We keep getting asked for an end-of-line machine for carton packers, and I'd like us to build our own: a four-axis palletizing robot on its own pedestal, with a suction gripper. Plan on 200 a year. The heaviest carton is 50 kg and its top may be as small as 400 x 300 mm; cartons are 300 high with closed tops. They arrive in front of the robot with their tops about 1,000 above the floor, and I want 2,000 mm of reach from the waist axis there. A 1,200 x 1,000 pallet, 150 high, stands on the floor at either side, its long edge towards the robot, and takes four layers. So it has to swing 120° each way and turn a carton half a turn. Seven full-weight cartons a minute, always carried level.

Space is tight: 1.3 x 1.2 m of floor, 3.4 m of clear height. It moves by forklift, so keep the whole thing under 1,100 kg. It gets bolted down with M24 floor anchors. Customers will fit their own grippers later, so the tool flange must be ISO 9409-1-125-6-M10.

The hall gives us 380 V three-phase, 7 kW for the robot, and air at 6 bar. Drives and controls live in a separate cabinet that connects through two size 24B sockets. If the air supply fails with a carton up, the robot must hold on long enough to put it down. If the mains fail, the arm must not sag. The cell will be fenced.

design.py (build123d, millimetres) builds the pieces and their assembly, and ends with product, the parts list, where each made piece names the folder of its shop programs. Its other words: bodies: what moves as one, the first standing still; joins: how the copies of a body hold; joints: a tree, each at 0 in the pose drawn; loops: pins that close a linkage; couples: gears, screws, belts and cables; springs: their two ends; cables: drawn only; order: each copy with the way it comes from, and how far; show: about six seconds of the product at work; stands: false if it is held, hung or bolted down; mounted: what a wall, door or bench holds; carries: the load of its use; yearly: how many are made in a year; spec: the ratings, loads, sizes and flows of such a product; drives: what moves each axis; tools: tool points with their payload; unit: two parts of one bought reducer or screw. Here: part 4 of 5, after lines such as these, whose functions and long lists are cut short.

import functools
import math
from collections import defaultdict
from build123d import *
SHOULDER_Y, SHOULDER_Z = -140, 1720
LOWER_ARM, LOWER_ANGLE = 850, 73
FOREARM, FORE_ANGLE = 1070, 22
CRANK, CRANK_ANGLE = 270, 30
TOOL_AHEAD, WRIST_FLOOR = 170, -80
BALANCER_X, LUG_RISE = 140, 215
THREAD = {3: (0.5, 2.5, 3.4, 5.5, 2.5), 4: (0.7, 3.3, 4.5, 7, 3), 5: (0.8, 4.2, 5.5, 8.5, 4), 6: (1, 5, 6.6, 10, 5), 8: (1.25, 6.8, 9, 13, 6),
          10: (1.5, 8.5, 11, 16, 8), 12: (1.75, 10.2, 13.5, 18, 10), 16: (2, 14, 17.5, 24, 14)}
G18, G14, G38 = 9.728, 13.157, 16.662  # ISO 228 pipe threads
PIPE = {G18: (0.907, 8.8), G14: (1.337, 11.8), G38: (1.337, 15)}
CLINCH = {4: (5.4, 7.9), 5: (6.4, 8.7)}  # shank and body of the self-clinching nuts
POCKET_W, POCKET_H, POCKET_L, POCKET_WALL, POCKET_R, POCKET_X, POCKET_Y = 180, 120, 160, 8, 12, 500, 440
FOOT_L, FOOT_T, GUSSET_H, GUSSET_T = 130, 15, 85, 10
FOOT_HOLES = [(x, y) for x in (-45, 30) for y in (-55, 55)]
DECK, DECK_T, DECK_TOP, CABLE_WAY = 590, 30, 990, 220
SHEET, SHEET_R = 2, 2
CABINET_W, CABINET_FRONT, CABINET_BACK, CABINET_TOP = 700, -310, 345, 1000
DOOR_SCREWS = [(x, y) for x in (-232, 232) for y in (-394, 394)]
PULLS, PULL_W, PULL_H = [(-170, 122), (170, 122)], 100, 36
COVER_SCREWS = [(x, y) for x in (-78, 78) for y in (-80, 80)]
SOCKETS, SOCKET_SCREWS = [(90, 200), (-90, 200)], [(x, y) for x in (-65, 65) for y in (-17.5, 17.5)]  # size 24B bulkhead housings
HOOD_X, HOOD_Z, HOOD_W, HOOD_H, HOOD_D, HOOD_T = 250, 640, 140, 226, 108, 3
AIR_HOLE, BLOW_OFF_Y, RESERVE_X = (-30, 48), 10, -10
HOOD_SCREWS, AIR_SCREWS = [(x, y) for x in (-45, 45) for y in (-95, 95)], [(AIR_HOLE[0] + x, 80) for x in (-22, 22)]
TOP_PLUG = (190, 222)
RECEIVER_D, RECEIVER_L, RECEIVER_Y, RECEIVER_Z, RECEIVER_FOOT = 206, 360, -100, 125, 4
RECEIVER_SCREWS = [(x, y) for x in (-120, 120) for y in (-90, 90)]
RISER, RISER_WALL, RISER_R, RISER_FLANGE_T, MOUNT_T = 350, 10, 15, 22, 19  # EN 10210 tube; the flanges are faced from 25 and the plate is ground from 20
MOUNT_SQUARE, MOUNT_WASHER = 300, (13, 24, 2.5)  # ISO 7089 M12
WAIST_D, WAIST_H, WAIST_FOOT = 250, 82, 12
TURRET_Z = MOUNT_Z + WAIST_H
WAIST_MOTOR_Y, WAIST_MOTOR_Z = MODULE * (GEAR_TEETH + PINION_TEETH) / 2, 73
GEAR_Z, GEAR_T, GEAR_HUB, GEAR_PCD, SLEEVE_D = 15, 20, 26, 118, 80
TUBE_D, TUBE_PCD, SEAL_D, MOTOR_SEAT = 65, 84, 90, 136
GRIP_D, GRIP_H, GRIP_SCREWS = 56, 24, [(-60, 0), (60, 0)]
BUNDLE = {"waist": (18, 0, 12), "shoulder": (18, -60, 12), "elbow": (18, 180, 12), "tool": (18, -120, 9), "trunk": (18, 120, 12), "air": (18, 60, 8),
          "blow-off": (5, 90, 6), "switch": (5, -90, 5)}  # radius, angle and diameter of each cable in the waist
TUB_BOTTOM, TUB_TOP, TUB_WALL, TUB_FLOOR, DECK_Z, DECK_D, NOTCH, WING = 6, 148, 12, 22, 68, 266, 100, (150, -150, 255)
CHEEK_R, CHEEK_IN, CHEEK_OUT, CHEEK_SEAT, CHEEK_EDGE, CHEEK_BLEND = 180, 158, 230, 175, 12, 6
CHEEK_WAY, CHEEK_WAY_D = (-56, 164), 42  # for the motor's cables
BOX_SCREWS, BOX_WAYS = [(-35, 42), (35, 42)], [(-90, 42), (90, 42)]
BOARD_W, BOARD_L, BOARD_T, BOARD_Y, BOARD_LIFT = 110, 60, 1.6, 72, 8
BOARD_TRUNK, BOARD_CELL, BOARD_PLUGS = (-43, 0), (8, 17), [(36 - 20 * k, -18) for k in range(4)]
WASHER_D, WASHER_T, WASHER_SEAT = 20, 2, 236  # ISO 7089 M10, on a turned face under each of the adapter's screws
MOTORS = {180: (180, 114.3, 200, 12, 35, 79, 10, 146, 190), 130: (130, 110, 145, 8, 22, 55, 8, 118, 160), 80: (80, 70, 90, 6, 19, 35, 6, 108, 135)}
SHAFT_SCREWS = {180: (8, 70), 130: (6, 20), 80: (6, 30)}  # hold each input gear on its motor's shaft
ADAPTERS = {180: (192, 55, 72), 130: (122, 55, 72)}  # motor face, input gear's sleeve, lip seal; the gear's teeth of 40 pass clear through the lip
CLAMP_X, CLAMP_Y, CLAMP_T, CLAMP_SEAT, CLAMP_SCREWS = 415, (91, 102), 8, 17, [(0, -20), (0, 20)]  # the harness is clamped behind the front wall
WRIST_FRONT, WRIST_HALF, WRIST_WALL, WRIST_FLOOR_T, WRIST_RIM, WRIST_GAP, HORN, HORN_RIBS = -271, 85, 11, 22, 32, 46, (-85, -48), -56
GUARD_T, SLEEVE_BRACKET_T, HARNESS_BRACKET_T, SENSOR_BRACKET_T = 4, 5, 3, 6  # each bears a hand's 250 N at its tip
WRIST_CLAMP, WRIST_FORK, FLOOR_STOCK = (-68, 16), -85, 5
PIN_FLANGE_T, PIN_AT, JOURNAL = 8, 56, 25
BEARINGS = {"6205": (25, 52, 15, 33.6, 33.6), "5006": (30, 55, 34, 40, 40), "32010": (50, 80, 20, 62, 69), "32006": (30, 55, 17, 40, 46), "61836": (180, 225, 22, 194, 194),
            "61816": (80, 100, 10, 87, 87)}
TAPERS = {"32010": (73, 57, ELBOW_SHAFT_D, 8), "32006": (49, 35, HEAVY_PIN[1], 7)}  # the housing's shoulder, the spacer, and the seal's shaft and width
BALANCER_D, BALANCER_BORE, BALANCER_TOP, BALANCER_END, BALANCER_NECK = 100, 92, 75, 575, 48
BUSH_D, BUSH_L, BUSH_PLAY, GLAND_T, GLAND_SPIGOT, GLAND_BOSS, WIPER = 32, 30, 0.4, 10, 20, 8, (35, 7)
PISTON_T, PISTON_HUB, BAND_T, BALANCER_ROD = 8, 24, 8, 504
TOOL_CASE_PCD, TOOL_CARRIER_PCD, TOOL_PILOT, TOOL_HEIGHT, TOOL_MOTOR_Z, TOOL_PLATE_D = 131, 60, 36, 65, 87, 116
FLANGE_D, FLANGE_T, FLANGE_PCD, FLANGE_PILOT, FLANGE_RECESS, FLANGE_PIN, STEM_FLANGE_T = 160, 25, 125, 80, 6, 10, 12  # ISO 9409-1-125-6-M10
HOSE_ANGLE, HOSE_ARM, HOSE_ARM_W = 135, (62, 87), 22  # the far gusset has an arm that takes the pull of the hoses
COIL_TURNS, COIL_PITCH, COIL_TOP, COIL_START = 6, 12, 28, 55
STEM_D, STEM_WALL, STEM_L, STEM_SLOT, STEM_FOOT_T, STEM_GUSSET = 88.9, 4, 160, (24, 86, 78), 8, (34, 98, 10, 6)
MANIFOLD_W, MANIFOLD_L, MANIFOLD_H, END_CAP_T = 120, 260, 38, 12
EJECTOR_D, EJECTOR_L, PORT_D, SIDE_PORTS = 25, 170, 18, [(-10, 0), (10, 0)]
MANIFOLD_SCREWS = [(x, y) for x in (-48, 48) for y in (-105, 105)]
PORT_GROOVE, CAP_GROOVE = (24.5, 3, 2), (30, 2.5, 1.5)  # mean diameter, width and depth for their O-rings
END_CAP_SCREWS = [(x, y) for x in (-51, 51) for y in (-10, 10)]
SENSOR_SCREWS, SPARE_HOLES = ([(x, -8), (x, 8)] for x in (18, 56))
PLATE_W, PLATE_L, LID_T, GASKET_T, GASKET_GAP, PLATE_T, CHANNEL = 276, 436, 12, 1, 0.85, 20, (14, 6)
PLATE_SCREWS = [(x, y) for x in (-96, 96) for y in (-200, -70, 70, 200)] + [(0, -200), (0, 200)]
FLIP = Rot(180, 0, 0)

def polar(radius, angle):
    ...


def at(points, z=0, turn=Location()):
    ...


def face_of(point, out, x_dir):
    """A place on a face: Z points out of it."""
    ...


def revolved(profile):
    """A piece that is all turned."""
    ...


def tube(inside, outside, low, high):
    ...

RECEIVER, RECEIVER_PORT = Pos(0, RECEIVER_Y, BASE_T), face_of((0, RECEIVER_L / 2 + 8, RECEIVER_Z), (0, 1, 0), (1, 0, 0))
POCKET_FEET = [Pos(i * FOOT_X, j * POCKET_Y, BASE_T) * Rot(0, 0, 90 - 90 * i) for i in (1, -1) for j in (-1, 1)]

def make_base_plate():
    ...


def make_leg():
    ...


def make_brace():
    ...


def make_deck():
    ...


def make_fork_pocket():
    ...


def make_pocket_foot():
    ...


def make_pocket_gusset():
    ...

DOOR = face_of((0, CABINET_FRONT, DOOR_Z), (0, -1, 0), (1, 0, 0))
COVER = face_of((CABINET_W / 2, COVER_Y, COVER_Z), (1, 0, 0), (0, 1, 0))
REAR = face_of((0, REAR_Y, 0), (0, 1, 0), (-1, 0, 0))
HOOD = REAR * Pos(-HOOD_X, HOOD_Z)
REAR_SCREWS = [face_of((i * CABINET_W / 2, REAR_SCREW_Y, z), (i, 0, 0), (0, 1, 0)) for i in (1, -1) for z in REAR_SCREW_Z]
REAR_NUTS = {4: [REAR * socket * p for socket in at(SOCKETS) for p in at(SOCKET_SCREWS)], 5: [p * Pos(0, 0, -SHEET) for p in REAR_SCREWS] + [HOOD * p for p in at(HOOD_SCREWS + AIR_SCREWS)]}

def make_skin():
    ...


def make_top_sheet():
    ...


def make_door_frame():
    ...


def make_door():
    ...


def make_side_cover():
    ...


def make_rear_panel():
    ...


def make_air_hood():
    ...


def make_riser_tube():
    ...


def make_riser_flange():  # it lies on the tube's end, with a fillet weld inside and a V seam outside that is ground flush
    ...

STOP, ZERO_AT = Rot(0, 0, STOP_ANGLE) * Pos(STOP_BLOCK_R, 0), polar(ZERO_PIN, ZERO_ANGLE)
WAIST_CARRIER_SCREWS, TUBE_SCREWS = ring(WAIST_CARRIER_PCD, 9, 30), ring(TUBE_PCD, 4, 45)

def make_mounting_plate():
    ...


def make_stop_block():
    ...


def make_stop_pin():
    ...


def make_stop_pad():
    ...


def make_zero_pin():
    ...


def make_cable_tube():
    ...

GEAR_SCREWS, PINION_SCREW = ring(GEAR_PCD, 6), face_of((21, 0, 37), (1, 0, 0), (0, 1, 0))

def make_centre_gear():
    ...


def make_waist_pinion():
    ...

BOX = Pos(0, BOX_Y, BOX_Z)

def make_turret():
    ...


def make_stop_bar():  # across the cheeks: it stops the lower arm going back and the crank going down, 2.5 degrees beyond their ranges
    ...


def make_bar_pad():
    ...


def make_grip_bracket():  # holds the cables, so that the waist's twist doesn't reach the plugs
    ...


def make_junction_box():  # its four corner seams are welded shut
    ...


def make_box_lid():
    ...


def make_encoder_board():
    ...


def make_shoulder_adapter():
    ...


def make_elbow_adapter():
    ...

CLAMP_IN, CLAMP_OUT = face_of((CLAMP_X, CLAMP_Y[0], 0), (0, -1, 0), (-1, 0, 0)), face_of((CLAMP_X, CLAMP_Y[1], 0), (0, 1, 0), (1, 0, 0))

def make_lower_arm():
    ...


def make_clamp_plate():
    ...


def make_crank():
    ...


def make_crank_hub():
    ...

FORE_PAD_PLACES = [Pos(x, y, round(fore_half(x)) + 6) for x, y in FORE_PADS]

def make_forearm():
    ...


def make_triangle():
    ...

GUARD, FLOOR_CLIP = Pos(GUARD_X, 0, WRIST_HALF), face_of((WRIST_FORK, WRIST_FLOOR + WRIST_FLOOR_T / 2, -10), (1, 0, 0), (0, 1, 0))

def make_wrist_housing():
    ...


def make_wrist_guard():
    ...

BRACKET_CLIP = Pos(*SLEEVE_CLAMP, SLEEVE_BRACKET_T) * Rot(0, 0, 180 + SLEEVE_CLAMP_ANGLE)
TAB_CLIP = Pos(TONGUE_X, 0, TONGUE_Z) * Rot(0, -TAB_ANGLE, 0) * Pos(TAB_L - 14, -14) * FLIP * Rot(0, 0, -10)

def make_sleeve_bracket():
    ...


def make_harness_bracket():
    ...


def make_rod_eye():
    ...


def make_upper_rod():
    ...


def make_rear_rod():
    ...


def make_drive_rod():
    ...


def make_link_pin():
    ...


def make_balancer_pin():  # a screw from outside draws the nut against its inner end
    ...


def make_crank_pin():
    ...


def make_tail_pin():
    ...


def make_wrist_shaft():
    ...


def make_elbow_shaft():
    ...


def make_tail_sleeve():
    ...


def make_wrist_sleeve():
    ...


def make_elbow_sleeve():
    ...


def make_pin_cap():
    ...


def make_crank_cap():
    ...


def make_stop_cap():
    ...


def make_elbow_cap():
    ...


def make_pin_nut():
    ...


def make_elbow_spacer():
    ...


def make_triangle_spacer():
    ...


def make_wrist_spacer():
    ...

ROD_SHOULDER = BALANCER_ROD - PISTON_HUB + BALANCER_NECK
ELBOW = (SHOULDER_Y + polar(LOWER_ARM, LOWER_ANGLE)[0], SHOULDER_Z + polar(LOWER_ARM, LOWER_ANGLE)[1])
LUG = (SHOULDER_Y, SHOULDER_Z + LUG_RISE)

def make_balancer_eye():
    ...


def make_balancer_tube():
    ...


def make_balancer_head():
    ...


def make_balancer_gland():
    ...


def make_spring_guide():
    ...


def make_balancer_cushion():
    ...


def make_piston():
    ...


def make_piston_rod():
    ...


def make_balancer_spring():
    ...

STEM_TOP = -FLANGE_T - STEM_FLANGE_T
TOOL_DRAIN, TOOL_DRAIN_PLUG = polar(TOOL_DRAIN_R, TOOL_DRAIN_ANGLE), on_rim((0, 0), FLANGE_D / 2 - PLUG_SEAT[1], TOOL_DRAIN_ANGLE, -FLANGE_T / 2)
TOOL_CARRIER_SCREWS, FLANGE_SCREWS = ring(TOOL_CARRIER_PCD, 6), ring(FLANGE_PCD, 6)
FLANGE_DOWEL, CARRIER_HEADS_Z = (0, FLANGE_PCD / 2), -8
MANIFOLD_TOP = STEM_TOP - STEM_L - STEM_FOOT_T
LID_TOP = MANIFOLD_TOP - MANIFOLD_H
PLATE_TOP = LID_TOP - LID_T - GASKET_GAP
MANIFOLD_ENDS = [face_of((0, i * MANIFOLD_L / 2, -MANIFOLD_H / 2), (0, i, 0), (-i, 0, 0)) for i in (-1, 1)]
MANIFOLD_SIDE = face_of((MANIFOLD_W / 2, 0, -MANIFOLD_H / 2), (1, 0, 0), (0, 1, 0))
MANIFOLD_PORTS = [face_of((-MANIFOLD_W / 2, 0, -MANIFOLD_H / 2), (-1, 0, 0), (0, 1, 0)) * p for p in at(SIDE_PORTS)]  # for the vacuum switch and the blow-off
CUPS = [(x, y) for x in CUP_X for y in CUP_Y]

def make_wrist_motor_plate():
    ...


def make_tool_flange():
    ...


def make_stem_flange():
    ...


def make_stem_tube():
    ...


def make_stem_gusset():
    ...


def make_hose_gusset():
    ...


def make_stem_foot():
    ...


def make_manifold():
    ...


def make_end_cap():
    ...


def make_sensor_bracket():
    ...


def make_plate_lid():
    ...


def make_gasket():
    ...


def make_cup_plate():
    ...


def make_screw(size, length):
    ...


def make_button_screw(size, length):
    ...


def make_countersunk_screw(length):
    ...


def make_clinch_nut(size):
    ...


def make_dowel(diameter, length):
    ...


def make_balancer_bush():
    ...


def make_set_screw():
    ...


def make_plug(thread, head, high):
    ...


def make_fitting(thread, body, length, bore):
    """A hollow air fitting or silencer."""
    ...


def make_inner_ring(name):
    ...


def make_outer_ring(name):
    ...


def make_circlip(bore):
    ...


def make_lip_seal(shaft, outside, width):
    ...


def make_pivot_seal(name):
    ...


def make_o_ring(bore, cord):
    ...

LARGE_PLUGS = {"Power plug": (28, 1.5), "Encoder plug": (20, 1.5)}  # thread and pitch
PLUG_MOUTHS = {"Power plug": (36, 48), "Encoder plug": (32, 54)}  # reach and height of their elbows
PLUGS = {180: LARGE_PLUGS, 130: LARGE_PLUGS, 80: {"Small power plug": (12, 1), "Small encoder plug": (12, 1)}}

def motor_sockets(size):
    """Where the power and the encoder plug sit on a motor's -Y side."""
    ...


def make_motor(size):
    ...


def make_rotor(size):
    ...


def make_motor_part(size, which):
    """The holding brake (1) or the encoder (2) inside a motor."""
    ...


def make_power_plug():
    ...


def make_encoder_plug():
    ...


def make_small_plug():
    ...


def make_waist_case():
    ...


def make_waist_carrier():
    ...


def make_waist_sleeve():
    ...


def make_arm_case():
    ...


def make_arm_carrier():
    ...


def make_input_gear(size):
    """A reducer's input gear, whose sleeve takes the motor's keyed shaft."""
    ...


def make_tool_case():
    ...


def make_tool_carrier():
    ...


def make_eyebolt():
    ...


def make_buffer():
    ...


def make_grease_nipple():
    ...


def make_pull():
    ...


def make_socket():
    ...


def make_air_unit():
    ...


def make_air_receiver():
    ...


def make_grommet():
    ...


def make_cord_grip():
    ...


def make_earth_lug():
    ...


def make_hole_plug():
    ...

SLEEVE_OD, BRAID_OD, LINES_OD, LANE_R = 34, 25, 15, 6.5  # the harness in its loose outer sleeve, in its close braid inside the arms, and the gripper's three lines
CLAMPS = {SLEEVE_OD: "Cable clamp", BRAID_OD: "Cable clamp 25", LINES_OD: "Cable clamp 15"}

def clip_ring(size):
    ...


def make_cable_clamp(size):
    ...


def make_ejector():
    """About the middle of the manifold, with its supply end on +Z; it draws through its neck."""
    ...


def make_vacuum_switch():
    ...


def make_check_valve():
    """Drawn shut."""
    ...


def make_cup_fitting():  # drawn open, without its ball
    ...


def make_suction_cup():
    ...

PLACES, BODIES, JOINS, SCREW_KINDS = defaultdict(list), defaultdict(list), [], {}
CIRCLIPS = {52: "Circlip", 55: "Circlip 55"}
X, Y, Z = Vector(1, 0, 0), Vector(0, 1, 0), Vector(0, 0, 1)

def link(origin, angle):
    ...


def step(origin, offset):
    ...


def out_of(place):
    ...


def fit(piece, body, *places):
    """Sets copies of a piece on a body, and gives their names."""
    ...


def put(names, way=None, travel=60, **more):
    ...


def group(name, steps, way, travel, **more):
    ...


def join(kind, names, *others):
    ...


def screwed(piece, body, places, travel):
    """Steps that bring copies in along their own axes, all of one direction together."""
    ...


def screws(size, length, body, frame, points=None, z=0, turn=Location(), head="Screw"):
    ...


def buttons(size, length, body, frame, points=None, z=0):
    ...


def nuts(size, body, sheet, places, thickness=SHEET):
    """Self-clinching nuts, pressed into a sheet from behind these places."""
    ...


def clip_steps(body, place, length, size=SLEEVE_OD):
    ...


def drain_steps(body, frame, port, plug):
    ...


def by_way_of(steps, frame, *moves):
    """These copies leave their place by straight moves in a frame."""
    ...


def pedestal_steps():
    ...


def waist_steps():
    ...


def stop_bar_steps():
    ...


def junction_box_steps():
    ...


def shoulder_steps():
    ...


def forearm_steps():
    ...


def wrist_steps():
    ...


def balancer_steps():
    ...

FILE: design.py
def gripper_steps():
    foot, manifold, plate = TOOL_AT * Pos(0, 0, MANIFOLD_TOP), TOOL_AT * Pos(0, 0, MANIFOLD_TOP), TOOL_AT * Pos(0, 0, PLATE_TOP)
    pipe = fit("Stem tube", "tool", foot * Pos(0, 0, STEM_FOOT_T))
    stem = put(pipe) + put(join("weld", fit("Stem foot", "tool", foot), *pipe), -Z, 20) + put(join("weld", fit("Stem flange", "tool", TOOL_AT), *pipe), Z, 20)
    for turn, place in GUSSETS.items():
        stem += put(join("weld", fit("Hose gusset" if turn == HOSE_ANGLE else "Stem gusset", "tool", place), *pipe, "Stem foot-1"), Plane(place).x_dir, 60)
    stem += put(join("press", fit("Flange dowel", "tool", TOOL_AT * Pos(*FLANGE_DOWEL, STEM_TOP)), "Stem flange-1"), Z, 30)
    flange = put(fit("Tool flange", "tool", TOOL_AT)) + drain_steps("tool", TOOL_AT, TOOL_DRAIN, TOOL_DRAIN_PLUG)
    steps = group("tool flange", flange, -Z, 20) + screws(10, 25, "tool", TOOL_AT, TOOL_CARRIER_SCREWS, CARRIER_HEADS_Z, FLIP)
    steps += group("stem", stem, -Z, 30)
    for x, y in FLANGE_SCREWS:
        steps += by_way_of(screws(10, 30, "tool", TOOL_AT, [(x, y)], STEM_TOP, FLIP, "Countersunk screw"), TOOL_AT, (0, 0, -32), (2 * x, 2 * y, 0))
    block = put(fit("Manifold", "tool", manifold)) + put(fit("Ejector", "tool", manifold * MANIFOLD_ENDS[1] * Pos(0, 0, -MANIFOLD_L / 2)), Y, EJECTOR_L + 10)
    for port, piece in zip(MANIFOLD_PORTS, ("Vacuum switch", "Blow-off valve")):
        block += screwed(piece, "tool", [manifold * port], 14)
    for end, piece in zip((manifold * p for p in MANIFOLD_ENDS), ("Silencer", "Air fitting")):
        block += put(fit("O-ring 28", "tool", end * Pos(0, 0, CAP_GROOVE[2] / 2)), out_of(end), 10)
        block += put(fit("End cap", "tool", end), out_of(end), 15) + screws(4, 16, "tool", end, END_CAP_SCREWS, END_CAP_T - 4) + screwed(piece, "tool", [end * Pos(0, 0, END_CAP_T)], 14)
    block += put(fit("Sensor bracket", "tool", manifold * MANIFOLD_SIDE), X, 15) + buttons(5, 16, "tool", manifold * MANIFOLD_SIDE, SENSOR_SCREWS, SENSOR_BRACKET_T)
    block += put(fit("O-ring 22", "tool", TOOL_AT * Pos(0, 0, LID_TOP + 1)), -Z, 10)
    cups = [plate * p for p in at(CUPS, -PLATE_T)]
    head = put(fit("Cup plate", "tool", plate))
    for place in cups:
        head += put(fit("Cup fitting", "tool", place) + fit("Suction cup", "tool", place), -Z, 12)
    head += put(fit("Gasket", "tool", plate), Z, 10) + put(fit("Plate lid", "tool", TOOL_AT * Pos(0, 0, LID_TOP)), Z, 10) + screws(6, 20, "tool", TOOL_AT, PLATE_SCREWS, LID_TOP - 6)
    head += group("manifold", block, Z, 20)
    return steps + group("suction head", head, -Z, 100) + screws(8, 75, "tool", foot, MANIFOLD_SCREWS, STEM_FOOT_T) + clip_steps("tool", HOSE_CLIP, 8, LINES_OD)


def receiver_steps():
    receiver = put(fit("Air receiver", "frame", RECEIVER)) + screwed("Air fitting", "frame", [RECEIVER * RECEIVER_PORT], 14)
    return by_way_of(group("receiver", receiver, None, 0), RECEIVER, (0, 0, 30), (0, 700, 0)) + screws(8, 20, "frame", RECEIVER, RECEIVER_SCREWS, RECEIVER_FOOT)


def panel_steps():
    rear = put(fit("Rear panel", "frame", Location())) + [s for size, places in REAR_NUTS.items() for s in nuts(size, "frame", "Rear panel-1", places)]
    rear += put(fit("Socket", "frame", *[REAR * p for p in at(SOCKETS)]), Y, 20) + screws(4, 10, "frame", [p * Pos(0, 0, 5) for p in REAR_NUTS[4]])
    door = put(fit("Door", "frame", DOOR)) + put(join("snap", fit("Pull", "frame", *[DOOR * p for p in at(PULLS)]), "Door-1"), -Y, 30)
    steps = group("rear panel", rear, Y, 50) + buttons(5, 8, "frame", REAR_SCREWS) + group("door", door, -Y, 30) + buttons(5, 8, "frame", DOOR, DOOR_SCREWS)
    steps += put(fit("Side cover", "frame", COVER), X, 15) + buttons(4, 8, "frame", COVER, COVER_SCREWS, SHEET)
    return steps + put(join("snap", fit("Hole plug", "frame", Pos(*TOP_PLUG, CABINET_TOP)), "Top sheet-1"), Z, 15)


def pocket_steps():
    steps = []
    for k, place in enumerate(POCKET_FEET):
        pocket = fit("Fork pocket", "frame", place * Pos((FOOT_L + POCKET_W) / 2, POCKET_L / 2, POCKET_H / 2) * Rot(90, 0, 0))
        foot = join("weld", fit("Pocket foot", "frame", place), *pocket)
        gusset = join("weld", fit("Pocket gusset", "frame", place * Pos(FOOT_L / 2, 0, FOOT_T) * Rot(90, 0, 0)), *pocket, *foot)
        steps += group(f"fork pocket {k + 1}", put(pocket) + put(foot, -Plane(place).x_dir, 20) + put(gusset, Z, 110), Z, 40)
    return steps + screws(12, 35, "frame", [place * p for place in POCKET_FEET for p in at(FOOT_HOLES, FOOT_T)])


def air_steps():
    steps = put(fit("Air hood", "frame", HOOD), Y, 20) + buttons(5, 8, "frame", HOOD, HOOD_SCREWS, HOOD_T)
    steps += put(fit("Air unit", "frame", HOOD * Pos(0, 0, HOOD_T)), Y, 120) + buttons(5, 12, "frame", HOOD, AIR_SCREWS, HOOD_T + 3)
    return steps + screwed("Air coupling", "frame", [HOOD * Pos(*AIR_HOLE, HOOD_T + 70)], 14)


J2, WRIST = (SHOULDER_Y, SHOULDER_Z), step(ELBOW, polar(FOREARM, FORE_ANGLE + 180))
BALANCER_ANGLE = math.degrees(math.atan2(ELBOW[1] - LUG[1], ELBOW[0] - LUG[0]))
TURRET, TOOL_AT = Pos(0, 0, TURRET_Z), Pos(0, WRIST[0] - TOOL_AHEAD, WRIST[1] + WRIST_FLOOR - TOOL_HEIGHT)
LOWER_AT, CRANK_AT, FORE_AT, TRIANGLE_AT, WRIST_AT = link(J2, LOWER_ANGLE), link(J2, CRANK_ANGLE), link(ELBOW, FORE_ANGLE), link(ELBOW, 0), link(WRIST, 0)
BALANCER_AT, PISTON_AT = (face_of((BALANCER_X, *origin), (0, *polar(1, BALANCER_ANGLE + turn)), (1, 0, 0)) for origin, turn in ((ELBOW, 180), (LUG, 0)))
WAIST_MOTOR, TOOL_MOTOR = TURRET * Pos(0, WAIST_MOTOR_Y, WAIST_MOTOR_Z) * Rot(0, 0, 90), TOOL_AT * Pos(0, 0, TOOL_MOTOR_Z) * Rot(0, 0, 180)
FORE_CLIP, WRIST_CLIP = FORE_AT * FORE_PAD_PLACES[1] * BRACKET_CLIP, WRIST_AT * Pos(*WRIST_CLAMP, WRIST_HALF)
ARM_CLIP, ANCHOR_CLIP = LOWER_AT * CLAMP_IN * Pos(0, 0, CLAMP_T), FORE_AT * FORE_PAD_PLACES[0] * TAB_CLIP
GUSSETS = {turn: TOOL_AT * Rot(0, 0, turn) * Pos(STEM_D / 2, 0, MANIFOLD_TOP + STEM_FOOT_T) * Rot(90, 0, 0) for turn in range(45, 360, 90)}
HOSE_CLIP = GUSSETS[HOSE_ANGLE] * Pos(*HOSE_ARM, STEM_GUSSET[3] / 2) * Rot(0, 0, 90)
ORDER = pedestal_steps() + waist_steps() + junction_box_steps() + stop_bar_steps() + shoulder_steps() + forearm_steps() + wrist_steps() + balancer_steps() + gripper_steps()
ORDER += receiver_steps() + panel_steps() + pocket_steps() + air_steps()


def copies(piece, shape):
    return [place * shape for place in PLACES[piece]]


if __name__ == "__main__":
    assembly = Compound(children=[
        *copies("Base plate", make_base_plate()),  # Base plate
        *copies("Leg", make_leg()),  # Leg
        *copies("Brace", make_brace()),  # Brace
        *copies("Deck", make_deck()),  # Deck
        *copies("Earth lug", make_earth_lug()),  # Earth lug
        *copies("Toothed washer", revolved(tube(6.4, 11, 0, 0.7))),  # Toothed washer
        *copies("Skin", make_skin()),  # Skin
        *copies("Door frame", make_door_frame()),  # Door frame
        *copies("Clinch nut M4", make_clinch_nut(4)),  # Clinch nut M4
        *copies("Clinch nut M5", make_clinch_nut(5)),  # Clinch nut M5
        *copies("Top sheet", make_top_sheet()),  # Top sheet
        *copies("Riser tube", make_riser_tube()),  # Riser tube
        *copies("Riser flange", make_riser_flange()),  # Riser flange
        *copies("Dowel", make_dowel(8, 24)),  # Dowel
        *copies("Mounting plate", make_mounting_plate()),  # Mounting plate
        *copies("Washer M12", revolved(tube(*MOUNT_WASHER[:2], 0, MOUNT_WASHER[2]))),  # Washer M12
        *copies("O-ring 14", make_o_ring(14, 2)),  # O-ring 14
        *copies("Stop block", make_stop_block()),  # Stop block
        *copies("Stop pad", make_stop_pad()),  # Stop pad

        *copies("Waist reducer case", make_waist_case()),  # Waist reducer case
        *copies("Waist reducer carrier", make_waist_carrier()),  # Waist reducer carrier
        *copies("Waist reducer sleeve", make_waist_sleeve()),  # Waist reducer sleeve
        *copies("Centre gear", make_centre_gear()),  # Centre gear
        *copies("Bearing 61816 inner", make_inner_ring("61816")),  # Bearing 61816 inner
        *copies("Bearing 61816 outer", make_outer_ring("61816")),  # Bearing 61816 outer
        *copies("O-ring 213", make_o_ring(213, 2.5)),  # O-ring 213
        *copies("Turret", make_turret()),  # Turret
        *copies("Stop pin", make_stop_pin()),  # Stop pin
        *copies("Stop cap", make_stop_cap()),  # Stop cap
        *copies("Zero pin", make_zero_pin()),  # Zero pin
        *copies("Eyebolt", make_eyebolt()),  # Eyebolt
        *copies("Grease plug", make_plug(10, 14, 4)),  # Grease plug
        *copies("Waist seal", make_lip_seal(TUBE_D, SEAL_D, 10)),  # Waist seal
        *copies("Cable tube", make_cable_tube()),  # Cable tube
        *copies("O-ring 62", make_o_ring(62, 2)),  # O-ring 62
        *copies("Grip bracket", make_grip_bracket()),  # Grip bracket
        *copies("Cord grip", make_cord_grip()),  # Cord grip
        *copies("Motor 130", make_motor(130)),  # Motor 130
        *copies("Brake 130", make_motor_part(130, 1)),  # Brake 130
        *copies("Encoder 130", make_motor_part(130, 2)),  # Encoder 130
        *copies("Rotor 130", make_rotor(130)),  # Rotor 130
        *copies("Waist pinion", make_waist_pinion()),  # Waist pinion
        *copies("Power plug", make_power_plug()),  # Power plug
        *copies("Encoder plug", make_encoder_plug()),  # Encoder plug
        *copies("Junction box", make_junction_box()),  # Junction box
        *copies("Standoff", revolved(tube(3, 4.2, 0, BOARD_LIFT))),  # Standoff
        *copies("Grommet", make_grommet()),  # Grommet
        *copies("Encoder board", make_encoder_board()),  # Encoder board
        *copies("Box lid", make_box_lid()),  # Box lid
        *copies("Bar pad", make_bar_pad()),  # Bar pad
        *copies("Stop bar", make_stop_bar()),  # Stop bar
        *copies("Rear rod", make_rear_rod()),  # Rear rod
        *copies("Rod eye", make_rod_eye()),  # Rod eye
        *copies("Bearing 6205 inner", make_inner_ring("6205")),  # Bearing 6205 inner
        *copies("Bearing 6205 outer", make_outer_ring("6205")),  # Bearing 6205 outer
        *copies("Circlip", make_circlip(52)),  # Circlip
        *copies("Link pin", make_link_pin()),  # Link pin
        *copies("Pin cap", make_pin_cap()),  # Pin cap
        *copies("Crank", make_crank()),  # Crank
        *copies("Drive rod", make_drive_rod()),  # Drive rod
        *copies("Bearing 5006 inner", make_inner_ring("5006")),  # Bearing 5006 inner
        *copies("Bearing 5006 outer", make_outer_ring("5006")),  # Bearing 5006 outer
        *copies("Circlip 55", make_circlip(55)),  # Circlip 55
        *copies("Crank pin", make_crank_pin()),  # Crank pin
        *copies("Crank cap", make_crank_cap()),  # Crank cap
        *copies("Crank hub", make_crank_hub()),  # Crank hub
        *copies("Bearing 61836 inner", make_inner_ring("61836")),  # Bearing 61836 inner
        *copies("Bearing 61836 outer", make_outer_ring("61836")),  # Bearing 61836 outer
        *copies("Lower arm", make_lower_arm()),  # Lower arm
        *copies("Bearing 32010 inner", make_inner_ring("32010")),  # Bearing 32010 inner
        *copies("Bearing 32010 outer", make_outer_ring("32010")),  # Bearing 32010 outer
        *copies("Elbow spacer", make_elbow_spacer()),  # Elbow spacer
        *copies("Pivot seal 60", make_pivot_seal("32010")),  # Pivot seal 60
        *copies("Grease nipple", make_grease_nipple()),  # Grease nipple
        *copies("Buffer", make_buffer()),  # Buffer
        *copies("Clamp plate", make_clamp_plate()),  # Clamp plate
        *copies("Cable clamp", make_cable_clamp(SLEEVE_OD)),  # Cable clamp
        *copies("Cable clamp 25", make_cable_clamp(BRAID_OD)),  # Cable clamp 25
        *copies("Cable clamp 15", make_cable_clamp(LINES_OD)),  # Cable clamp 15
        *copies("Shoulder reducer case", make_arm_case()),  # Shoulder reducer case
        *copies("Shoulder reducer carrier", make_arm_carrier()),  # Shoulder reducer carrier
        *copies("O-ring 235", make_o_ring(235, 2.5)),  # O-ring 235
        *copies("Shoulder adapter", make_shoulder_adapter()),  # Shoulder adapter
        *copies("Washer M10", revolved(tube(10.5, WASHER_D, 0, WASHER_T))),  # Washer M10
        *copies("Shoulder seal", make_lip_seal(*ADAPTERS[180][1:], 8)),  # Shoulder seal
        *copies("Motor 180", make_motor(180)),  # Motor 180
        *copies("Brake 180", make_motor_part(180, 1)),  # Brake 180
        *copies("Encoder 180", make_motor_part(180, 2)),  # Encoder 180
        *copies("Rotor 180", make_rotor(180)),  # Rotor 180
        *copies("Shoulder input gear", make_input_gear(180)),  # Shoulder input gear
        *copies("Elbow reducer case", make_arm_case()),  # Elbow reducer case
        *copies("Elbow reducer carrier", make_arm_carrier()),  # Elbow reducer carrier
        *copies("Elbow adapter", make_elbow_adapter()),  # Elbow adapter
        *copies("Elbow seal", make_lip_seal(*ADAPTERS[130][1:], 8)),  # Elbow seal
        *copies("Elbow input gear", make_input_gear(130)),  # Elbow input gear
        *copies("Forearm", make_forearm()),  # Forearm
        *copies("Bearing 32006 inner", make_inner_ring("32006")),  # Bearing 32006 inner
        *copies("Bearing 32006 outer", make_outer_ring("32006")),  # Bearing 32006 outer
        *copies("Wrist spacer", make_wrist_spacer()),  # Wrist spacer
        *copies("Pivot seal 38", make_pivot_seal("32006")),  # Pivot seal 38
        *copies("Harness bracket", make_harness_bracket()),  # Harness bracket
        *copies("Sleeve bracket", make_sleeve_bracket()),  # Sleeve bracket
        *copies("Elbow shaft", make_elbow_shaft()),  # Elbow shaft
        *copies("Elbow sleeve", make_elbow_sleeve()),  # Elbow sleeve
        *copies("Tail pin", make_tail_pin()),  # Tail pin
        *copies("Tail sleeve", make_tail_sleeve()),  # Tail sleeve
        *copies("Triangle", make_triangle()),  # Triangle
        *copies("Triangle spacer", make_triangle_spacer()),  # Triangle spacer
        *copies("Elbow cap", make_elbow_cap()),  # Elbow cap
        *copies("Tool reducer case", make_tool_case()),  # Tool reducer case
        *copies("Tool reducer carrier", make_tool_carrier()),  # Tool reducer carrier
        *copies("Wrist motor plate", make_wrist_motor_plate()),  # Wrist motor plate
        *copies("Tool seal", make_lip_seal(30, 42, 7)),  # Tool seal
        *copies("Wrist housing", make_wrist_housing()),  # Wrist housing
        *copies("Motor 80", make_motor(80)),  # Motor 80
        *copies("Brake 80", make_motor_part(80, 1)),  # Brake 80
        *copies("Encoder 80", make_motor_part(80, 2)),  # Encoder 80
        *copies("Rotor 80", make_rotor(80)),  # Rotor 80
        *copies("Tool input gear", make_input_gear(80)),  # Tool input gear
        *copies("Small power plug", make_small_plug()),  # Small power plug
        *copies("Small encoder plug", make_small_plug()),  # Small encoder plug
        *copies("Wrist guard", make_wrist_guard()),  # Wrist guard
        *copies("Port plug", make_plug(G14, 20, 14)),  # Port plug
        *copies("Wrist shaft", make_wrist_shaft()),  # Wrist shaft
        *copies("Wrist sleeve", make_wrist_sleeve()),  # Wrist sleeve
        *copies("Upper rod", make_upper_rod()),  # Upper rod
        *copies("Upper rod eye", make_rod_eye()),  # Upper rod eye
        *copies("Balancer eye", make_balancer_eye()),  # Balancer eye
        *copies("Balancer bush", make_balancer_bush()),  # Balancer bush
        *copies("Balancer tube", make_balancer_tube()),  # Balancer tube
        *copies("Balancer gland", make_balancer_gland()),  # Balancer gland
        *copies("Wiper", make_lip_seal(JOURNAL, *WIPER)),  # Wiper
        *copies("Piston rod", make_piston_rod()),  # Piston rod
        *copies("Piston", make_piston()),  # Piston
        *copies("Spring guide", make_spring_guide()),  # Spring guide
        *copies("Balancer cushion", make_balancer_cushion()),  # Balancer cushion
        *copies("Balancer spring", make_balancer_spring()),  # Balancer spring
        *copies("Balancer head", make_balancer_head()),  # Balancer head
        *copies("Balancer pin", make_balancer_pin()),  # Balancer pin
        *copies("Pin nut", make_pin_nut()),  # Pin nut
        *copies("Stem tube", make_stem_tube()),  # Stem tube
        *copies("Stem foot", make_stem_foot()),  # Stem foot
        *copies("Stem flange", make_stem_flange()),  # Stem flange
        *copies("Stem gusset", make_stem_gusset()),  # Stem gusset
        *copies("Hose gusset", make_hose_gusset()),  # Hose gusset
        *copies("Flange dowel", make_dowel(FLANGE_PIN, 24)),  # Flange dowel
        *copies("Tool flange", make_tool_flange()),  # Tool flange
        *copies("Manifold", make_manifold()),  # Manifold
        *copies("Ejector", make_ejector()),  # Ejector
        *copies("Vacuum switch", make_vacuum_switch()),  # Vacuum switch
        *copies("Blow-off valve", make_check_valve()),  # Blow-off valve
        *copies("O-ring 28", make_o_ring(28, 2)),  # O-ring 28
        *copies("End cap", make_end_cap()),  # End cap
        *copies("Silencer", make_fitting(G38, 22, 30, 10)),  # Silencer
        *copies("Air fitting", make_fitting(G38, 20, 16, 8)),  # Air fitting
        *copies("Sensor bracket", make_sensor_bracket()),  # Sensor bracket
        *copies("O-ring 22", make_o_ring(22, 2.5)),  # O-ring 22
        *copies("Cup plate", make_cup_plate()),  # Cup plate
        *copies("Cup fitting", make_cup_fitting()),  # Cup fitting
        *copies("Suction cup", make_suction_cup()),  # Suction cup
        *copies("Gasket", make_gasket()),  # Gasket
        *copies("Plate lid", make_plate_lid()),  # Plate lid
        *copies("Air receiver", make_air_receiver()),  # Air receiver
        *copies("Rear panel", make_rear_panel()),  # Rear panel
        *copies("Socket", make_socket()),  # Socket
        *copies("Door", make_door()),  # Door
        *copies("Pull", make_pull()),  # Pull
        *copies("Side cover", make_side_cover()),  # Side cover
        *copies("Hole plug", make_hole_plug()),  # Hole plug
        *copies("Fork pocket", make_fork_pocket()),  # Fork pocket
        *copies("Pocket foot", make_pocket_foot()),  # Pocket foot
        *copies("Pocket gusset", make_pocket_gusset()),  # Pocket gusset
        *copies("Air hood", make_air_hood()),  # Air hood
        *copies("Air unit", make_air_unit()),  # Air unit
        *copies("Air coupling", make_fitting(G14, 24, 100, 8)),  # Air coupling
        *copies("Screw M12x50", make_screw(12, 50)),  # Screw M12x50
        *copies("Screw M12x35", make_screw(12, 35)),  # Screw M12x35
        *copies("Screw M12x40", make_screw(12, 40)),  # Screw M12x40
        *copies("Screw M12x20", make_screw(12, 20)),  # Screw M12x20
        *copies("Screw M10x60", make_screw(10, 60)),  # Screw M10x60
        *copies("Countersunk screw M10x60", make_countersunk_screw(60)),  # Countersunk screw M10x60
        *copies("Screw M6x25", make_screw(6, 25)),  # Screw M6x25
        *copies("Screw M10x90", make_screw(10, 90)),  # Screw M10x90
        *copies("Screw M6x20", make_screw(6, 20)),  # Screw M6x20
        *copies("Set screw", make_set_screw()),  # Set screw
        *copies("Screw M8x25", make_screw(8, 25)),  # Screw M8x25
        *copies("Screw M6x16", make_screw(6, 16)),  # Screw M6x16
        *copies("Screw M3x6", make_screw(3, 6)),  # Screw M3x6
        *copies("Button screw M4x8", make_button_screw(4, 8)),  # Button screw M4x8
        *copies("Screw M5x12", make_screw(5, 12)),  # Screw M5x12
        *copies("Countersunk screw M10x25", make_countersunk_screw(25)),  # Countersunk screw M10x25
        *copies("Countersunk screw M10x30", make_countersunk_screw(30)),  # Countersunk screw M10x30
        *copies("Countersunk screw M10x90", make_countersunk_screw(90)),  # Countersunk screw M10x90
        *copies("Button screw M5x10", make_button_screw(5, 10)),  # Button screw M5x10
        *copies("Screw M16x60", make_screw(16, 60)),  # Screw M16x60
        *copies("Screw M6x12", make_screw(6, 12)),  # Screw M6x12
        *copies("Screw M4x10", make_screw(4, 10)),  # Screw M4x10
        *copies("Button screw M5x8", make_button_screw(5, 8)),  # Button screw M5x8
        *copies("Button screw M5x12", make_button_screw(5, 12)),  # Button screw M5x12
        *copies("Button screw M5x16", make_button_screw(5, 16)),  # Button screw M5x16
        *copies("Screw M16x120", make_screw(16, 120)),  # Screw M16x120
        *copies("Screw M8x70", make_screw(8, 70)),  # Screw M8x70
        *copies("Screw M8x20", make_screw(8, 20)),  # Screw M8x20
        *copies("Screw M6x35", make_screw(6, 35)),  # Screw M6x35
        *copies("Screw M6x30", make_screw(6, 30)),  # Screw M6x30
        *copies("Button screw M8x16", make_button_screw(8, 16)),  # Button screw M8x16
        *copies("Screw M10x25", make_screw(10, 25)),  # Screw M10x25
        *copies("Screw M4x16", make_screw(4, 16)),  # Screw M4x16
        *copies("Screw M8x75", make_screw(8, 75)),  # Screw M8x75
    ])


# ================================================================ product
WHITE, GREY, BLACK = "#e6e7ea paint", "#d9dbdf paint", "#1d1b1e paint"
S235, S355, DC01, C45, ALLOY, AL, A356 = "mild steel S235", "structural steel S355", "steel DC01", "steel C45", "alloy steel 42CrMo4", "aluminium 6061-T6", "aluminium A356"
MADE = {
    (S235, GREY): ["Base plate", "Leg", "Brace", "Deck", "Fork pocket", "Pocket foot", "Pocket gusset", "Riser tube", "Riser flange", "Air hood", "Sleeve bracket", "Harness bracket"],
    (DC01, GREY): ["Skin", "Top sheet", "Door frame", "Door", "Side cover", "Rear panel", "Junction box", "Box lid", "Grip bracket"],
    (S355, GREY): ["Wrist guard"],
    (S235, "blackened steel"): ["Mounting plate", "Stop pin", "Cable tube", "Clamp plate", "Balancer gland", "Piston"],
    (S235, WHITE): ["Stem flange", "Stem tube", "Stem gusset", "Hose gusset", "Stem foot"],
    (S355, WHITE): ["Rear rod", "Rod eye", "Balancer tube", "Balancer head", "Balancer eye"],
    (S355, BLACK): ["Upper rod", "Upper rod eye"],
    ("cast iron", WHITE): ["Turret"],
    ("ductile iron", WHITE): ["Crank", "Triangle", "Drive rod"],
    (A356, WHITE): ["Lower arm", "Wrist housing"],
    (A356, BLACK): ["Forearm"],
    (A356, "aluminium"): ["Shoulder adapter", "Elbow adapter"],
    ("case-hardening steel 16MnCr5", "steel"): ["Centre gear", "Waist pinion"],
    (ALLOY, "blackened steel"): ["Link pin", "Crank pin", "Tail pin", "Balancer pin", "Elbow shaft", "Stop bar", "Stop block"],
    (ALLOY, WHITE): ["Wrist shaft"],
    (C45, WHITE): ["Wrist sleeve"],
    (C45, "blackened steel"): ["Zero pin", "Tail sleeve", "Elbow sleeve", "Pin cap", "Crank cap", "Stop cap", "Elbow cap", "Pin nut", "Crank hub"],
    (C45, "steel"): ["Elbow spacer", "Triangle spacer", "Wrist spacer"],
    (C45, "chrome"): ["Piston rod"],
    (C45, "zinc steel"): ["Tool flange"],
    ("acetal (POM)", "white plastic"): ["Spring guide"],
    ("TPU", "black rubber"): ["Stop pad", "Bar pad", "Balancer cushion"],
    ("spring steel", "blackened steel"): ["Balancer spring"],
    (AL, "aluminium"): ["Wrist motor plate", "Manifold", "Plate lid", "Cup plate"],
    (AL, "#d2161c paint"): ["End cap"],
    ("stainless steel 304", "stainless steel"): ["Sensor bracket"],
    ("rubber NBR", "black rubber"): ["Gasket"],
    ("FR4", "green"): ["Encoder board"],
}
FOLDERS = {"Upper rod eye": "rod_eye"}


def thread(size, place, depth, male=False, pitch=None):
    """A thread from a place down its -Z."""
    ends = {"from": list(place.position), "to": list((place * Pos(0, 0, -depth)).position)}
    return {"male": male, "d": size, "pitch": pitch or (THREAD.get(size) or PIPE[size])[0], **ends}


def bought(name, finish, grams, material="steel", **more):
    return {"bought": name, "finish": finish, "grams": grams, "material": material, **more}


def stud(size, length):
    return [thread(size, Location(), length, True)]


def servo_threads(part, size):
    sockets = [thread(d, p * Pos(0, 0, 10), 10, True, pitch) for (d, pitch), p in zip(PLUGS[size].values(), motor_sockets(size))]
    return {"Motor": sockets, "Rotor": [thread(SHAFT_SCREWS[size][0], Pos(0, 0, -MOTORS[size][5]) * FLIP, 24)]}.get(part, [])


# Motors and reducers have the flanges, pilots and ratings of their frame sizes; the reducers' screw circles and lengths follow this robot, not one catalogue
# Their faces without an O-ring are sealed with liquid gasket, and the carriers' through screws with thread sealant
WAIST_REDUCER, TOOL_REDUCER = "hollow cycloidal reducer RV-120C 36.75:1, 1176 N m, tipping moment 3920 N m", "cycloidal reducer RV-20E 81:1, 167 N m"
ARM_REDUCER, CUP = "cycloidal reducer RV-160E 171:1, 1568 N m, input gear for a {} shaft", "silicone bellows suction cup 35 with G1/8 fitting and self-closing ball flow valve"
TAPER, SEALED, ROLLER = "tapered roller bearing", "sealed ball bearing", "sealed double-row full-complement cylindrical roller bearing, C0 75 kN, NNF"
SERVOS = {180: ("2 kW, 12.7 N m to 1500 rpm", 30, (12200, 3600, 1900, 150)), 130: ("2 kW, 9.55 N m to 2000 rpm", 20, (5600, 1700, 1000, 100)),
          80: ("0.75 kW, 2.39 N m to 3000 rpm", 3, (1900, 600, 450, 15))}
BOUGHT = {
    **{piece: {"bought": name, "finish": "blackened steel" if piece[0] == "C" or piece in ("Screw M6x35", "Screw M12x20") else "zinc steel"} for piece, name in SCREW_KINDS.items()},
    "Set screw": {"bought": "ISO4026 M6x6"},
    "Dowel": bought("hardened dowel pin ISO 8734 8 x 24", "steel", 9),
    "Flange dowel": bought("hardened dowel pin ISO 8734 10 x 24", "steel", 15),
    **{f"Washer M{size}": {"bought": f"ISO7089 M{size}", "finish": "zinc steel"} for size in (10, 12)},
    "Standoff": {"bought": "STANDOFF M3x8"},
    **{f"Clinch nut M{size}": {"bought": f"CLINCH M{size}"} for size in CLINCH},
    **{f"O-ring {d}": {"bought": f"ORING {d}x2.5", "material": "rubber NBR"} for d in (213, 235, 22)},
    **{f"O-ring {d}": {"bought": f"ORING {d}x2", "material": "rubber NBR"} for d in (62, 28, 14)},
    **{f"Bearing 6205 {side}": {"bought": "BEARING 6205"} for side in ("inner", "outer")},
    **{f"Bearing {name} {side}": bought(f"{kind} {name}, {' x '.join(map(str, BEARINGS[name][:3]))}", finish, grams * share)
       for name, kind, grams in (("32010", TAPER, 380), ("32006", TAPER, 170), ("5006", ROLLER, 330), ("61836", SEALED, 2000), ("61816", SEALED, 150))
       for side, share, finish in (("inner", 0.4, "steel"), ("outer", 0.6, "blackened steel"))},
    **{piece: bought(f"circlip DIN 472 {bore} x 2", "blackened steel", 8, "spring steel", flexible=True) for bore, piece in CIRCLIPS.items()},
    **{f"Pivot seal {shaft}": bought(f"radial shaft seal DIN 3760 {shaft} x {BEARINGS[name][1]} x {width}", "black rubber", shaft / 2, "rubber NBR") for name, (*_, shaft, width) in TAPERS.items()},
    "Grease nipple": bought("grease nipple DIN 71412 A M6", "zinc steel", 3, threads=stud(6, 5.5)),
    "Balancer bush": bought("self-lubricating bronze bush with graphite plugs 25 x 32 x 30", "bronze", 70, "phosphor bronze"),
    "Wiper": bought("metal-cased rod wiper 25 x 35 x 7", "black rubber", 8, "rubber NBR"),
    **{f"{name} seal": bought(f"radial shaft seal DIN 3760 {size}", "black rubber", grams, "rubber NBR") for name, size, grams in (("Waist", "65 x 90 x 10", 50), ("Shoulder", "55 x 72 x 8", 25), ("Elbow", "55 x 72 x 8", 25), ("Tool", "30 x 42 x 7", 9))},
    **{f"{part} {size}": bought(f"AC servo motor 400 V {rating}, {size} flange, with 24 V brake of {brake} N m, absolute encoder and thermal protector", finish, grams, threads=servo_threads(part, size))
       for size, (rating, brake, masses) in SERVOS.items() for part, finish, grams in zip(("Motor", "Rotor", "Brake", "Encoder"), (BLACK, "steel", "steel", "green plastic"), masses)},
    "Power plug": bought("keyed right-angle servo power plug, 6 pins, 20 A", "#23261f paint", 140, "zinc", threads=[thread(28, FLIP, 11, pitch=1.5)]),
    "Encoder plug": bought("keyed servo encoder plug, 7 pins", "#23261f paint", 80, "zinc", threads=[thread(20, FLIP, 11, pitch=1.5)]),
    **{f"Small {use} plug": bought(f"keyed M12 {use} plug, {pins}", "black plastic", 20, "PA6", threads=[thread(12, FLIP, 11, pitch=1)]) for use, pins in (("power", "6 pins, 12 A"), ("encoder", "8 pins"))},
    "Waist reducer case": bought(WAIST_REDUCER, "#9a8a7c steel", 7500),
    "Waist reducer carrier": bought(WAIST_REDUCER, "blackened steel", 12000, threads=[thread(12, p, 34) for p in at(WAIST_CARRIER_SCREWS, -WAIST_H, FLIP)]),
    "Waist reducer sleeve": bought(WAIST_REDUCER, "steel", 2000, threads=[thread(6, p, GEAR_Z - 1) for p in at(GEAR_SCREWS, GEAR_Z)]),
    **{f"{name} {part}": bought(ARM_REDUCER.format(MOTORS[size][4]), "steel", grams)
       for name, size, gear in (("Shoulder", 180, 1400), ("Elbow", 130, 600)) for part, grams in (("reducer case", 9400), ("reducer carrier", 17000), ("input gear", gear))},
    "Tool reducer case": bought(TOOL_REDUCER, "#9a8a7c steel", 2000),
    "Tool reducer carrier": bought(TOOL_REDUCER, "blackened steel", 2600, threads=[thread(10, p, 22) for p in at(TOOL_CARRIER_SCREWS, 0, FLIP)]),
    "Tool input gear": bought(TOOL_REDUCER, "steel", 150),
    "Eyebolt": bought("eyebolt DIN 580 M16", "zinc steel", 280, threads=stud(16, 27)),
    "Buffer": bought("polyurethane buffer 40 x 20 with M8 stud", "black rubber", 45, "TPU", threads=stud(8, 13)),
    "Grease plug": bought("sealing screw plug M10", "zinc steel", 9, threads=stud(10, 8)),
    "Port plug": bought("blanking plug G1/4", "nickel", 35, "brass", threads=stud(G14, 8)),
    "Pull": bought("snap-in recessed pull 112 x 50", "chrome", 25, "ABS", inside="black plastic"),
    "Socket": bought("heavy-duty modular bulkhead socket with cable grip frame, size 24B, 690 V, motor contacts of 40 A", "grey paint", 320, "aluminium"),
    "Air unit": bought("filter regulator G1/4 10 bar with pressure switch, non-return valve, receiver port and 24 V solenoid valves for suction and blow-off", "light grey paint", 450, "aluminium", threads=[thread(G14, Pos(*AIR_HOLE, 70), 12)]),
    "Air receiver": bought("air receiver 10 l, 11 bar, EN 286-1, on feet, with safety valve and drain cock", "grey paint", 5000, threads=[thread(G38, RECEIVER_PORT, 10)]),
    "Air coupling": bought("sliding shut-off valve with quick air coupling G1/4", "brass", 210, "brass", threads=stud(G14, 9)),
    "Hole plug": bought("snap-in blanking grommet 40", "black rubber", 6, "rubber EPDM"),
    "Cord grip": bought("split eight-hole cord grip grommet 56", "black rubber", 35, "rubber EPDM"),
    "Earth lug": bought("ring terminal M6 for the earth wire of 6 mm2", "tin", 3, "copper"),
    "Toothed washer": bought("toothed lock washer DIN 6798 A 6.4", "zinc steel", 0.4, "spring steel"),
    "Grommet": bought("snap-in cable grommet 30 x 25", "black rubber", 3, "rubber EPDM"),
    **{piece: bought(f"rubber-lined P-clip {size} for M5", "zinc steel", round(0.75 * size)) for size, piece in CLAMPS.items()},
    "Ejector": bought("multi-stage vacuum ejector cartridge 25 with O-rings and non-return valve, 4 to 6 bar, takes 110 l/min, draws 350 l/min and to 75 kPa", "black plastic", 90, "PA6"),
    "Vacuum switch": bought("vacuum switch G1/8, 24 V PNP, with keyed M8 plug", "black plastic", 25, "PA6", threads=stud(G18, 8)),
    "Blow-off valve": bought("spring-loaded check valve G1/8 for 6 mm hose, opens at 1 bar", "nickel", 25, "brass", threads=stud(G18, 8)),
    "Silencer": bought("exhaust silencer G3/8", "white plastic", 12, "HDPE", threads=stud(G38, 9)),
    "Air fitting": bought("push-in fitting G3/8 for 8 mm hose", "nickel", 30, "brass", threads=stud(G38, 9)),
    "Cup fitting": bought(CUP, "#2a2a2c paint", 9, "aluminium", threads=[thread(G18, Pos(0, 0, 8), 8, True)]),
    "Suction cup": bought(CUP, "#d0161a rubber", 8, "silicone"),
}
PLANNED = {  # threads between two made pieces
    "Turret": [thread(8, Pos(*ZERO_AT, TUB_BOTTOM) * FLIP, 24)],
    "Mounting plate": [thread(8, Pos(*ZERO_AT), MOUNT_T)],
    "Zero pin": [thread(8, Pos(0, 0, 11), 11, True)],
    "Balancer eye": [thread(16, face_of((BALANCER_NECK, 0, 0), (1, 0, 0), (0, 1, 0)), 19)],
    "Balancer head": [thread(16, Pos(0, 0, BALANCER_NECK), 16, True)],
    "Piston rod": [thread(16, Pos(0, 0, BALANCER_NECK), 16, True), thread(16, Pos(0, 0, ROD_SHOULDER + 22), 22, True)],
    "Piston": [thread(16, Pos(0, 0, PISTON_HUB), PISTON_HUB)],
}
PIECES = {name: {"folder": FOLDERS.get(name, name.lower().replace(" ", "_")), "material": material, "finish": finish, **({"threads": PLANNED[name]} if name in PLANNED else {})}
          for (material, finish), names in MADE.items() for name in names} | BOUGHT


def hinge(name, on, moves, point, axis=X, **more):
    return {"name": name, "type": "hinge", "on": on, "moves": moves, "at": list(point), "axis": list(axis), **more}


def pin_loop(first, second, point, x=0):
    return {"between": [first, second], "at": [x, *point], "axis": [1, 0, 0]}


CRANK_END = polar(CRANK, CRANK_ANGLE)
CUP_LIPS = (TOOL_AT * Pos(0, 0, PLATE_TOP - PLATE_T - 54)).position


def via(body, frame, *points):
    """Stations of a cable in a frame: (x, y, z), followed by its heading where that is fixed."""
    return [(body, (frame * Pos(p[:3])).position, (frame * Pos(p[3:])).position - frame.position if p[3:] else None) for p in points]


def headed(stations):
    """Each station with a heading: its own, or the mean of the ways to and from it."""
    points = [point for _, point, _ in stations]
    return [(body, point, (way or (after - point).normalized() + (point - before).normalized()).normalized())
            for (body, point, way), before, after in zip(stations, [None] + points, points[1:] + [None])]


def cable(d, finish, *runs):
    stations = headed([station for run in runs for station in run])
    return {"d": d, "finish": finish, "through": [[body, [round(v, 1) for v in point], [round(v, 3) for v in way]] for body, point, way in stations]}


def from_below(name):
    """Through riser and waist, where the cables twist."""
    x, y = polar(*BUNDLE[name][:2])
    return via("frame", Location(), (x, y, 860, 0, 0, 1), (x, y, DECK_TOP, 0, 0, 1)) + via("turret", TURRET, *[(x, y, z, 0, 0, 1) for z in (DECK_Z + 8, DECK_Z + GRIP_H + 8)])


def from_socket(k, offset, name):
    return via("frame", REAR * Pos(*SOCKETS[k]), (offset, 0, -14, 0, 0, -1), (offset - 0.4 * SOCKETS[k][0], 130, -210)) + from_below(name)


def from_board(k, side, dx, dz):
    """From a plug on the encoder board, and out through a hole of the junction box."""
    (x, y), hole = BOARD_PLUGS[k], (side * BOX_WAYS[1][0] + dx, BOX_WAYS[1][1] + dz)
    return via("turret", TURRET * BOX, (x, BOARD_Y + y, BOARD_LIFT + 9, 0, 0, 1), (x + side * 30, BOARD_Y + y - 4, hole[1] + 6), (hole[0], 5, hole[1], 0, -1, 0), (hole[0], -18, hole[1], 0, -1, 0))


def through_cheek(side, dy, dz):
    return via("turret", TURRET, *[(side * x, CHEEK_WAY[0] + dy, CHEEK_WAY[1] + dz, side, 0, 0) for x in (CHEEK_IN - 20, CHEEK_SEAT + 5)])


def into_plug(piece, k):
    mouth = (0, -PLUG_MOUTHS[piece][0], PLUG_MOUTHS[piece][1], 0, 1, 0) if piece in LARGE_PLUGS else (0, 0, 30, 0, 0, -1)
    return via("turret" if piece in LARGE_PLUGS else "wrist", PLACES[piece][k], mouth)


def in_clip(body, clip, size, heading):
    return via(body, clip * clip_ring(size), (0, 0, 0, heading, 0, 0))


# The wrist's harness is fixed in the turret's grip, in the lower arm, at the way through the forearm's wall, on its flank and on the wrist
# Across the shoulder lies a free loop of 770, whose ends are 700 apart at most. Across the elbow lies one of 930, which passes behind the lower arm's head; folded, the arm takes up 880
# In no pose does either bend on a radius under 95
INNER_RUN = (via("turret", TURRET, (4, -28, 190, 0.1, -0.6, 0.8), (20, -111, 256, 0.2, -0.85, 0.5))
             + via("lower arm", LOWER_AT, (-3, 60, 45, 0.8, 0.57, 0.14), (128, 84, 49, 1, -0.1, -0.1), (261, 67, 31, 1, -0.1, -0.1)) + in_clip("lower arm", ARM_CLIP, BRAID_OD, -1)
             + via("lower arm", LOWER_AT, (576, 20, 19, 0.87, -0.5, -0.06), (722, -69, 5, 0.9, -0.43, -0.1), (831, -92, -6, 1, 0.1, -0.1))
             + via("forearm", FORE_AT, (82, 36, -15, -0.2, 1, -0.06), (-34, 148, -13, -1, 0.2, 0.1)) + in_clip("forearm", ANCHOR_CLIP, BRAID_OD, -1))
# Across the wrist hangs a free loop of 455. It bends on 120 or more with the forearm 3 to 90 degrees down, and on 100 at the ends of its range
OUTER_RUN = (via("forearm", FORE_AT, (-276, 113, 80, -0.83, -0.3, 0.46), (-360, 72, 110, -0.88, -0.45, 0.1), (-460, 34, 104), (-600, 6, 90)) + in_clip("forearm", FORE_CLIP, SLEEVE_OD, 1)
             + via("forearm", FORE_AT, (-888, -46, 84, -1, -0.77, 0), (-1017, -72, 99, -1, 0.26, 0.27))
             + via("wrist", WRIST_CLIP * clip_ring(SLEEVE_OD), (51, -16, 5, -1, 0.53, -0.1), (0, 0, 0, -1, 0.15, 0)))


def up_the_arm(angle):
    """One lead of the harness, which lies at this angle round its middle."""
    across, (u, v), stations = X, polar(LANE_R, angle), []
    for body, point, way in headed(INNER_RUN + OUTER_RUN):
        across = (across - way * across.dot(way)).normalized()
        stations.append((body, point + across * u + way.cross(across) * v, way))
    return stations


def to_the_gripper(lane, radius, rise):
    """Over the wrist's rim to the clamp on its floor, and in a coil to the clamp on the stem. The three lines are bonded into one spring-back coil of 1 m and more, sheathed against chafing;
    a whole turn of the tool draws it out to 700 round the flange, above gussets and bracket, and the clamps keep its pull off the fittings"""
    side, axis = polar(4, lane), TOOL_AT.inverse() * HOSE_CLIP * clip_ring(LINES_OD)
    turns = [(*polar(radius, COIL_START + 90 * k), COIL_TOP + rise - COIL_PITCH * k / 4, *polar(2 * math.pi * radius, COIL_START + 90 * (k + 1)), -COIL_PITCH) for k in range(4 * COIL_TURNS + 1)]
    turns.append((*polar(0.6 * radius, COIL_START + 70), turns[-1][2] - 34, *polar(1, COIL_START + 230), -0.7))
    return (via("wrist", WRIST_AT * Pos(2 * side[1], 0, 2 * side[0]), (-104, 56, 62, 0.15, 0, -1), (-80, 0, -14, 0.15, -0.85, -0.45)) + via("wrist", WRIST_AT * FLOOR_CLIP * clip_ring(LINES_OD), (0, *side, -1, 0, 0))
            + via("tool", TOOL_AT * Pos(axis.position.X, axis.position.Y), *turns) + via("tool", TOOL_AT * axis, (0, *side, -1, 0, 0)))

def into_port(k, length):
    return via("tool", TOOL_AT * Pos(0, 0, MANIFOLD_TOP) * MANIFOLD_PORTS[k], (48, -22, length + 30), (0, 0, length, 0, 0, -1))


# Supply: the control cabinet stands apart. It takes 380 V 3-phase at 7 kW and reaches the pedestal's two sockets.
#   Power socket   540 V DC link -> four servo drives -> one lead each (U, V, W, earth, brake pair):
#                  waist 2 kW, 6 A rated and 18 A peak; shoulder 2 kW, 7 A and 20 A; elbow 2 kW, 6 A and 18 A (2.5 mm2); tool 0.75 kW, 2.5 A and 7.5 A (1 mm2)
#                  24 V, 4 A -> four brake relays -> brakes of 0.8, 1.2, 0.8 and 0.4 A, which hold when dead
#   Signal socket  5 V, 0.8 A and four RS-485 pairs from the drives' encoder inputs -> trunk -> encoder board -> one lead to each encoder; its 3.6 V cell keeps the turn counts
#                  24 V, 0.2 A from the I/O board -> the air unit's two-coil valve, which stays as it is at a stop, so the carton stays held; 24 V, 0.1 A -> its blow-off valve
#                  two 24 V inputs <- the gripper's vacuum switch and the air unit's pressure switch. The arm lifts only at 60 kPa of vacuum, and sets the carton down at once if either drops out
#   Earth          the power socket's earth contact -> each motor, and with it turret and wrist; a wire of its own -> the pedestal's earth screw
#   Fuses          in the cabinet, a breaker for each drive and a fuse for each 24 V rail; on the board, 1.1 A for the 5 V, and a diode and resistor for the cell
#   Air            6 bar -> air unit's pressure switch and non-return valve -> receiver and suction valve -> hose -> ejector -> cups; a second hose -> check valve -> cups, to blow the carton off
#                  If the supply fails or is shut, the receiver's 10 l run the ejector for 11 s, and setting down takes 2. Uncovered cups shut themselves off, and so does the ejector
#                  if its hose bursts: a carton that leaks under 12 l/min is then still held for those 2 s. A more porous one falls, so the robot works in a fenced cell
#   Stop circuit   the stop buttons of cabinet and pendant open a two-channel safety relay: the drives brake on a ramp (stop category 1), and 1.2 s later its delayed contacts cut their torque
#                  and the brakes' 24 V. That rail is buffered, so that a mains failure ends in the same ramp, on the arm's own energy; if the DC link runs low first, the brake relays drop out at once
POWER, SIGNAL = "#e0661a rubber", "#1f8a3c rubber"
CABLES = [
    cable(12, POWER, from_socket(0, -36, "waist"), via("turret", TURRET, (49, 6, 145, 0.84, 0.3, 0.45), (108, 35, 155)), into_plug("Power plug", 0)),
    cable(12, POWER, from_socket(0, -12, "shoulder"), via("turret", TURRET, (44, -41, 151, 0.85, -0.4, 0.35)), through_cheek(1, -8, 3), via("turret", TURRET, (265, -100, 176)), into_plug("Power plug", 1)),
    cable(12, POWER, from_socket(0, 12, "elbow"), via("turret", TURRET, (-54, -35, 152, -0.8, -0.5, 0.26)), through_cheek(-1, -8, 3), via("turret", TURRET, (-229, -105, 190, -0.23, -0.85, 0.48)), into_plug("Power plug", 2)),
    cable(9, "black rubber", from_socket(0, 36, "tool"), up_the_arm(220), via("wrist", WRIST_AT, (-109, 10, 108, -0.7, 0.7, -0.1), (-126, 38, 86, -0.13, 0.37, -0.92)), into_plug("Small power plug", 0)),
    cable(12, "grey rubber", from_socket(1, 20, "trunk"), via("turret", TURRET, (-44, 36, 147, -0.7, 0.7, 0.25), (-92, 110, 126)),
          via("turret", TURRET * BOX, (-94, -18, 37, 0, 1, 0), (-94, 28, 37, 0, 1, 0), (-BOARD_W / 2, BOARD_Y + BOARD_TRUNK[1], BOARD_LIFT + 7, 1, 0, 0))),
    cable(6, SIGNAL, from_board(0, 1, 6, -3), via("turret", TURRET, (95, 166, 142, 0, -0.1, 1)), into_plug("Encoder plug", 0)),
    cable(6, SIGNAL, from_board(1, 1, -6, 3), via("turret", TURRET, (92, 110, 112), (100, -5, 125)), through_cheek(1, 9, -5), via("turret", TURRET, (280, -60, 156), (392, -82, 198)), into_plug("Encoder plug", 1)),
    cable(6, SIGNAL, from_board(2, -1, -5, 7), via("turret", TURRET, (-112, 110, 122), (-104, -5, 135)), through_cheek(-1, 9, -5), via("turret", TURRET, (-250, -54, 176), (-304, -80, 224)), into_plug("Encoder plug", 2)),
    cable(6, SIGNAL, from_board(3, -1, 7, 5), via("turret", TURRET, (-74, 90, 146), (-32, 10, 166)), up_the_arm(145), via("wrist", WRIST_AT, (-120, 2, 106), (-146, 40, 98), (-134, 60, 72)), into_plug("Small encoder plug", 0)),
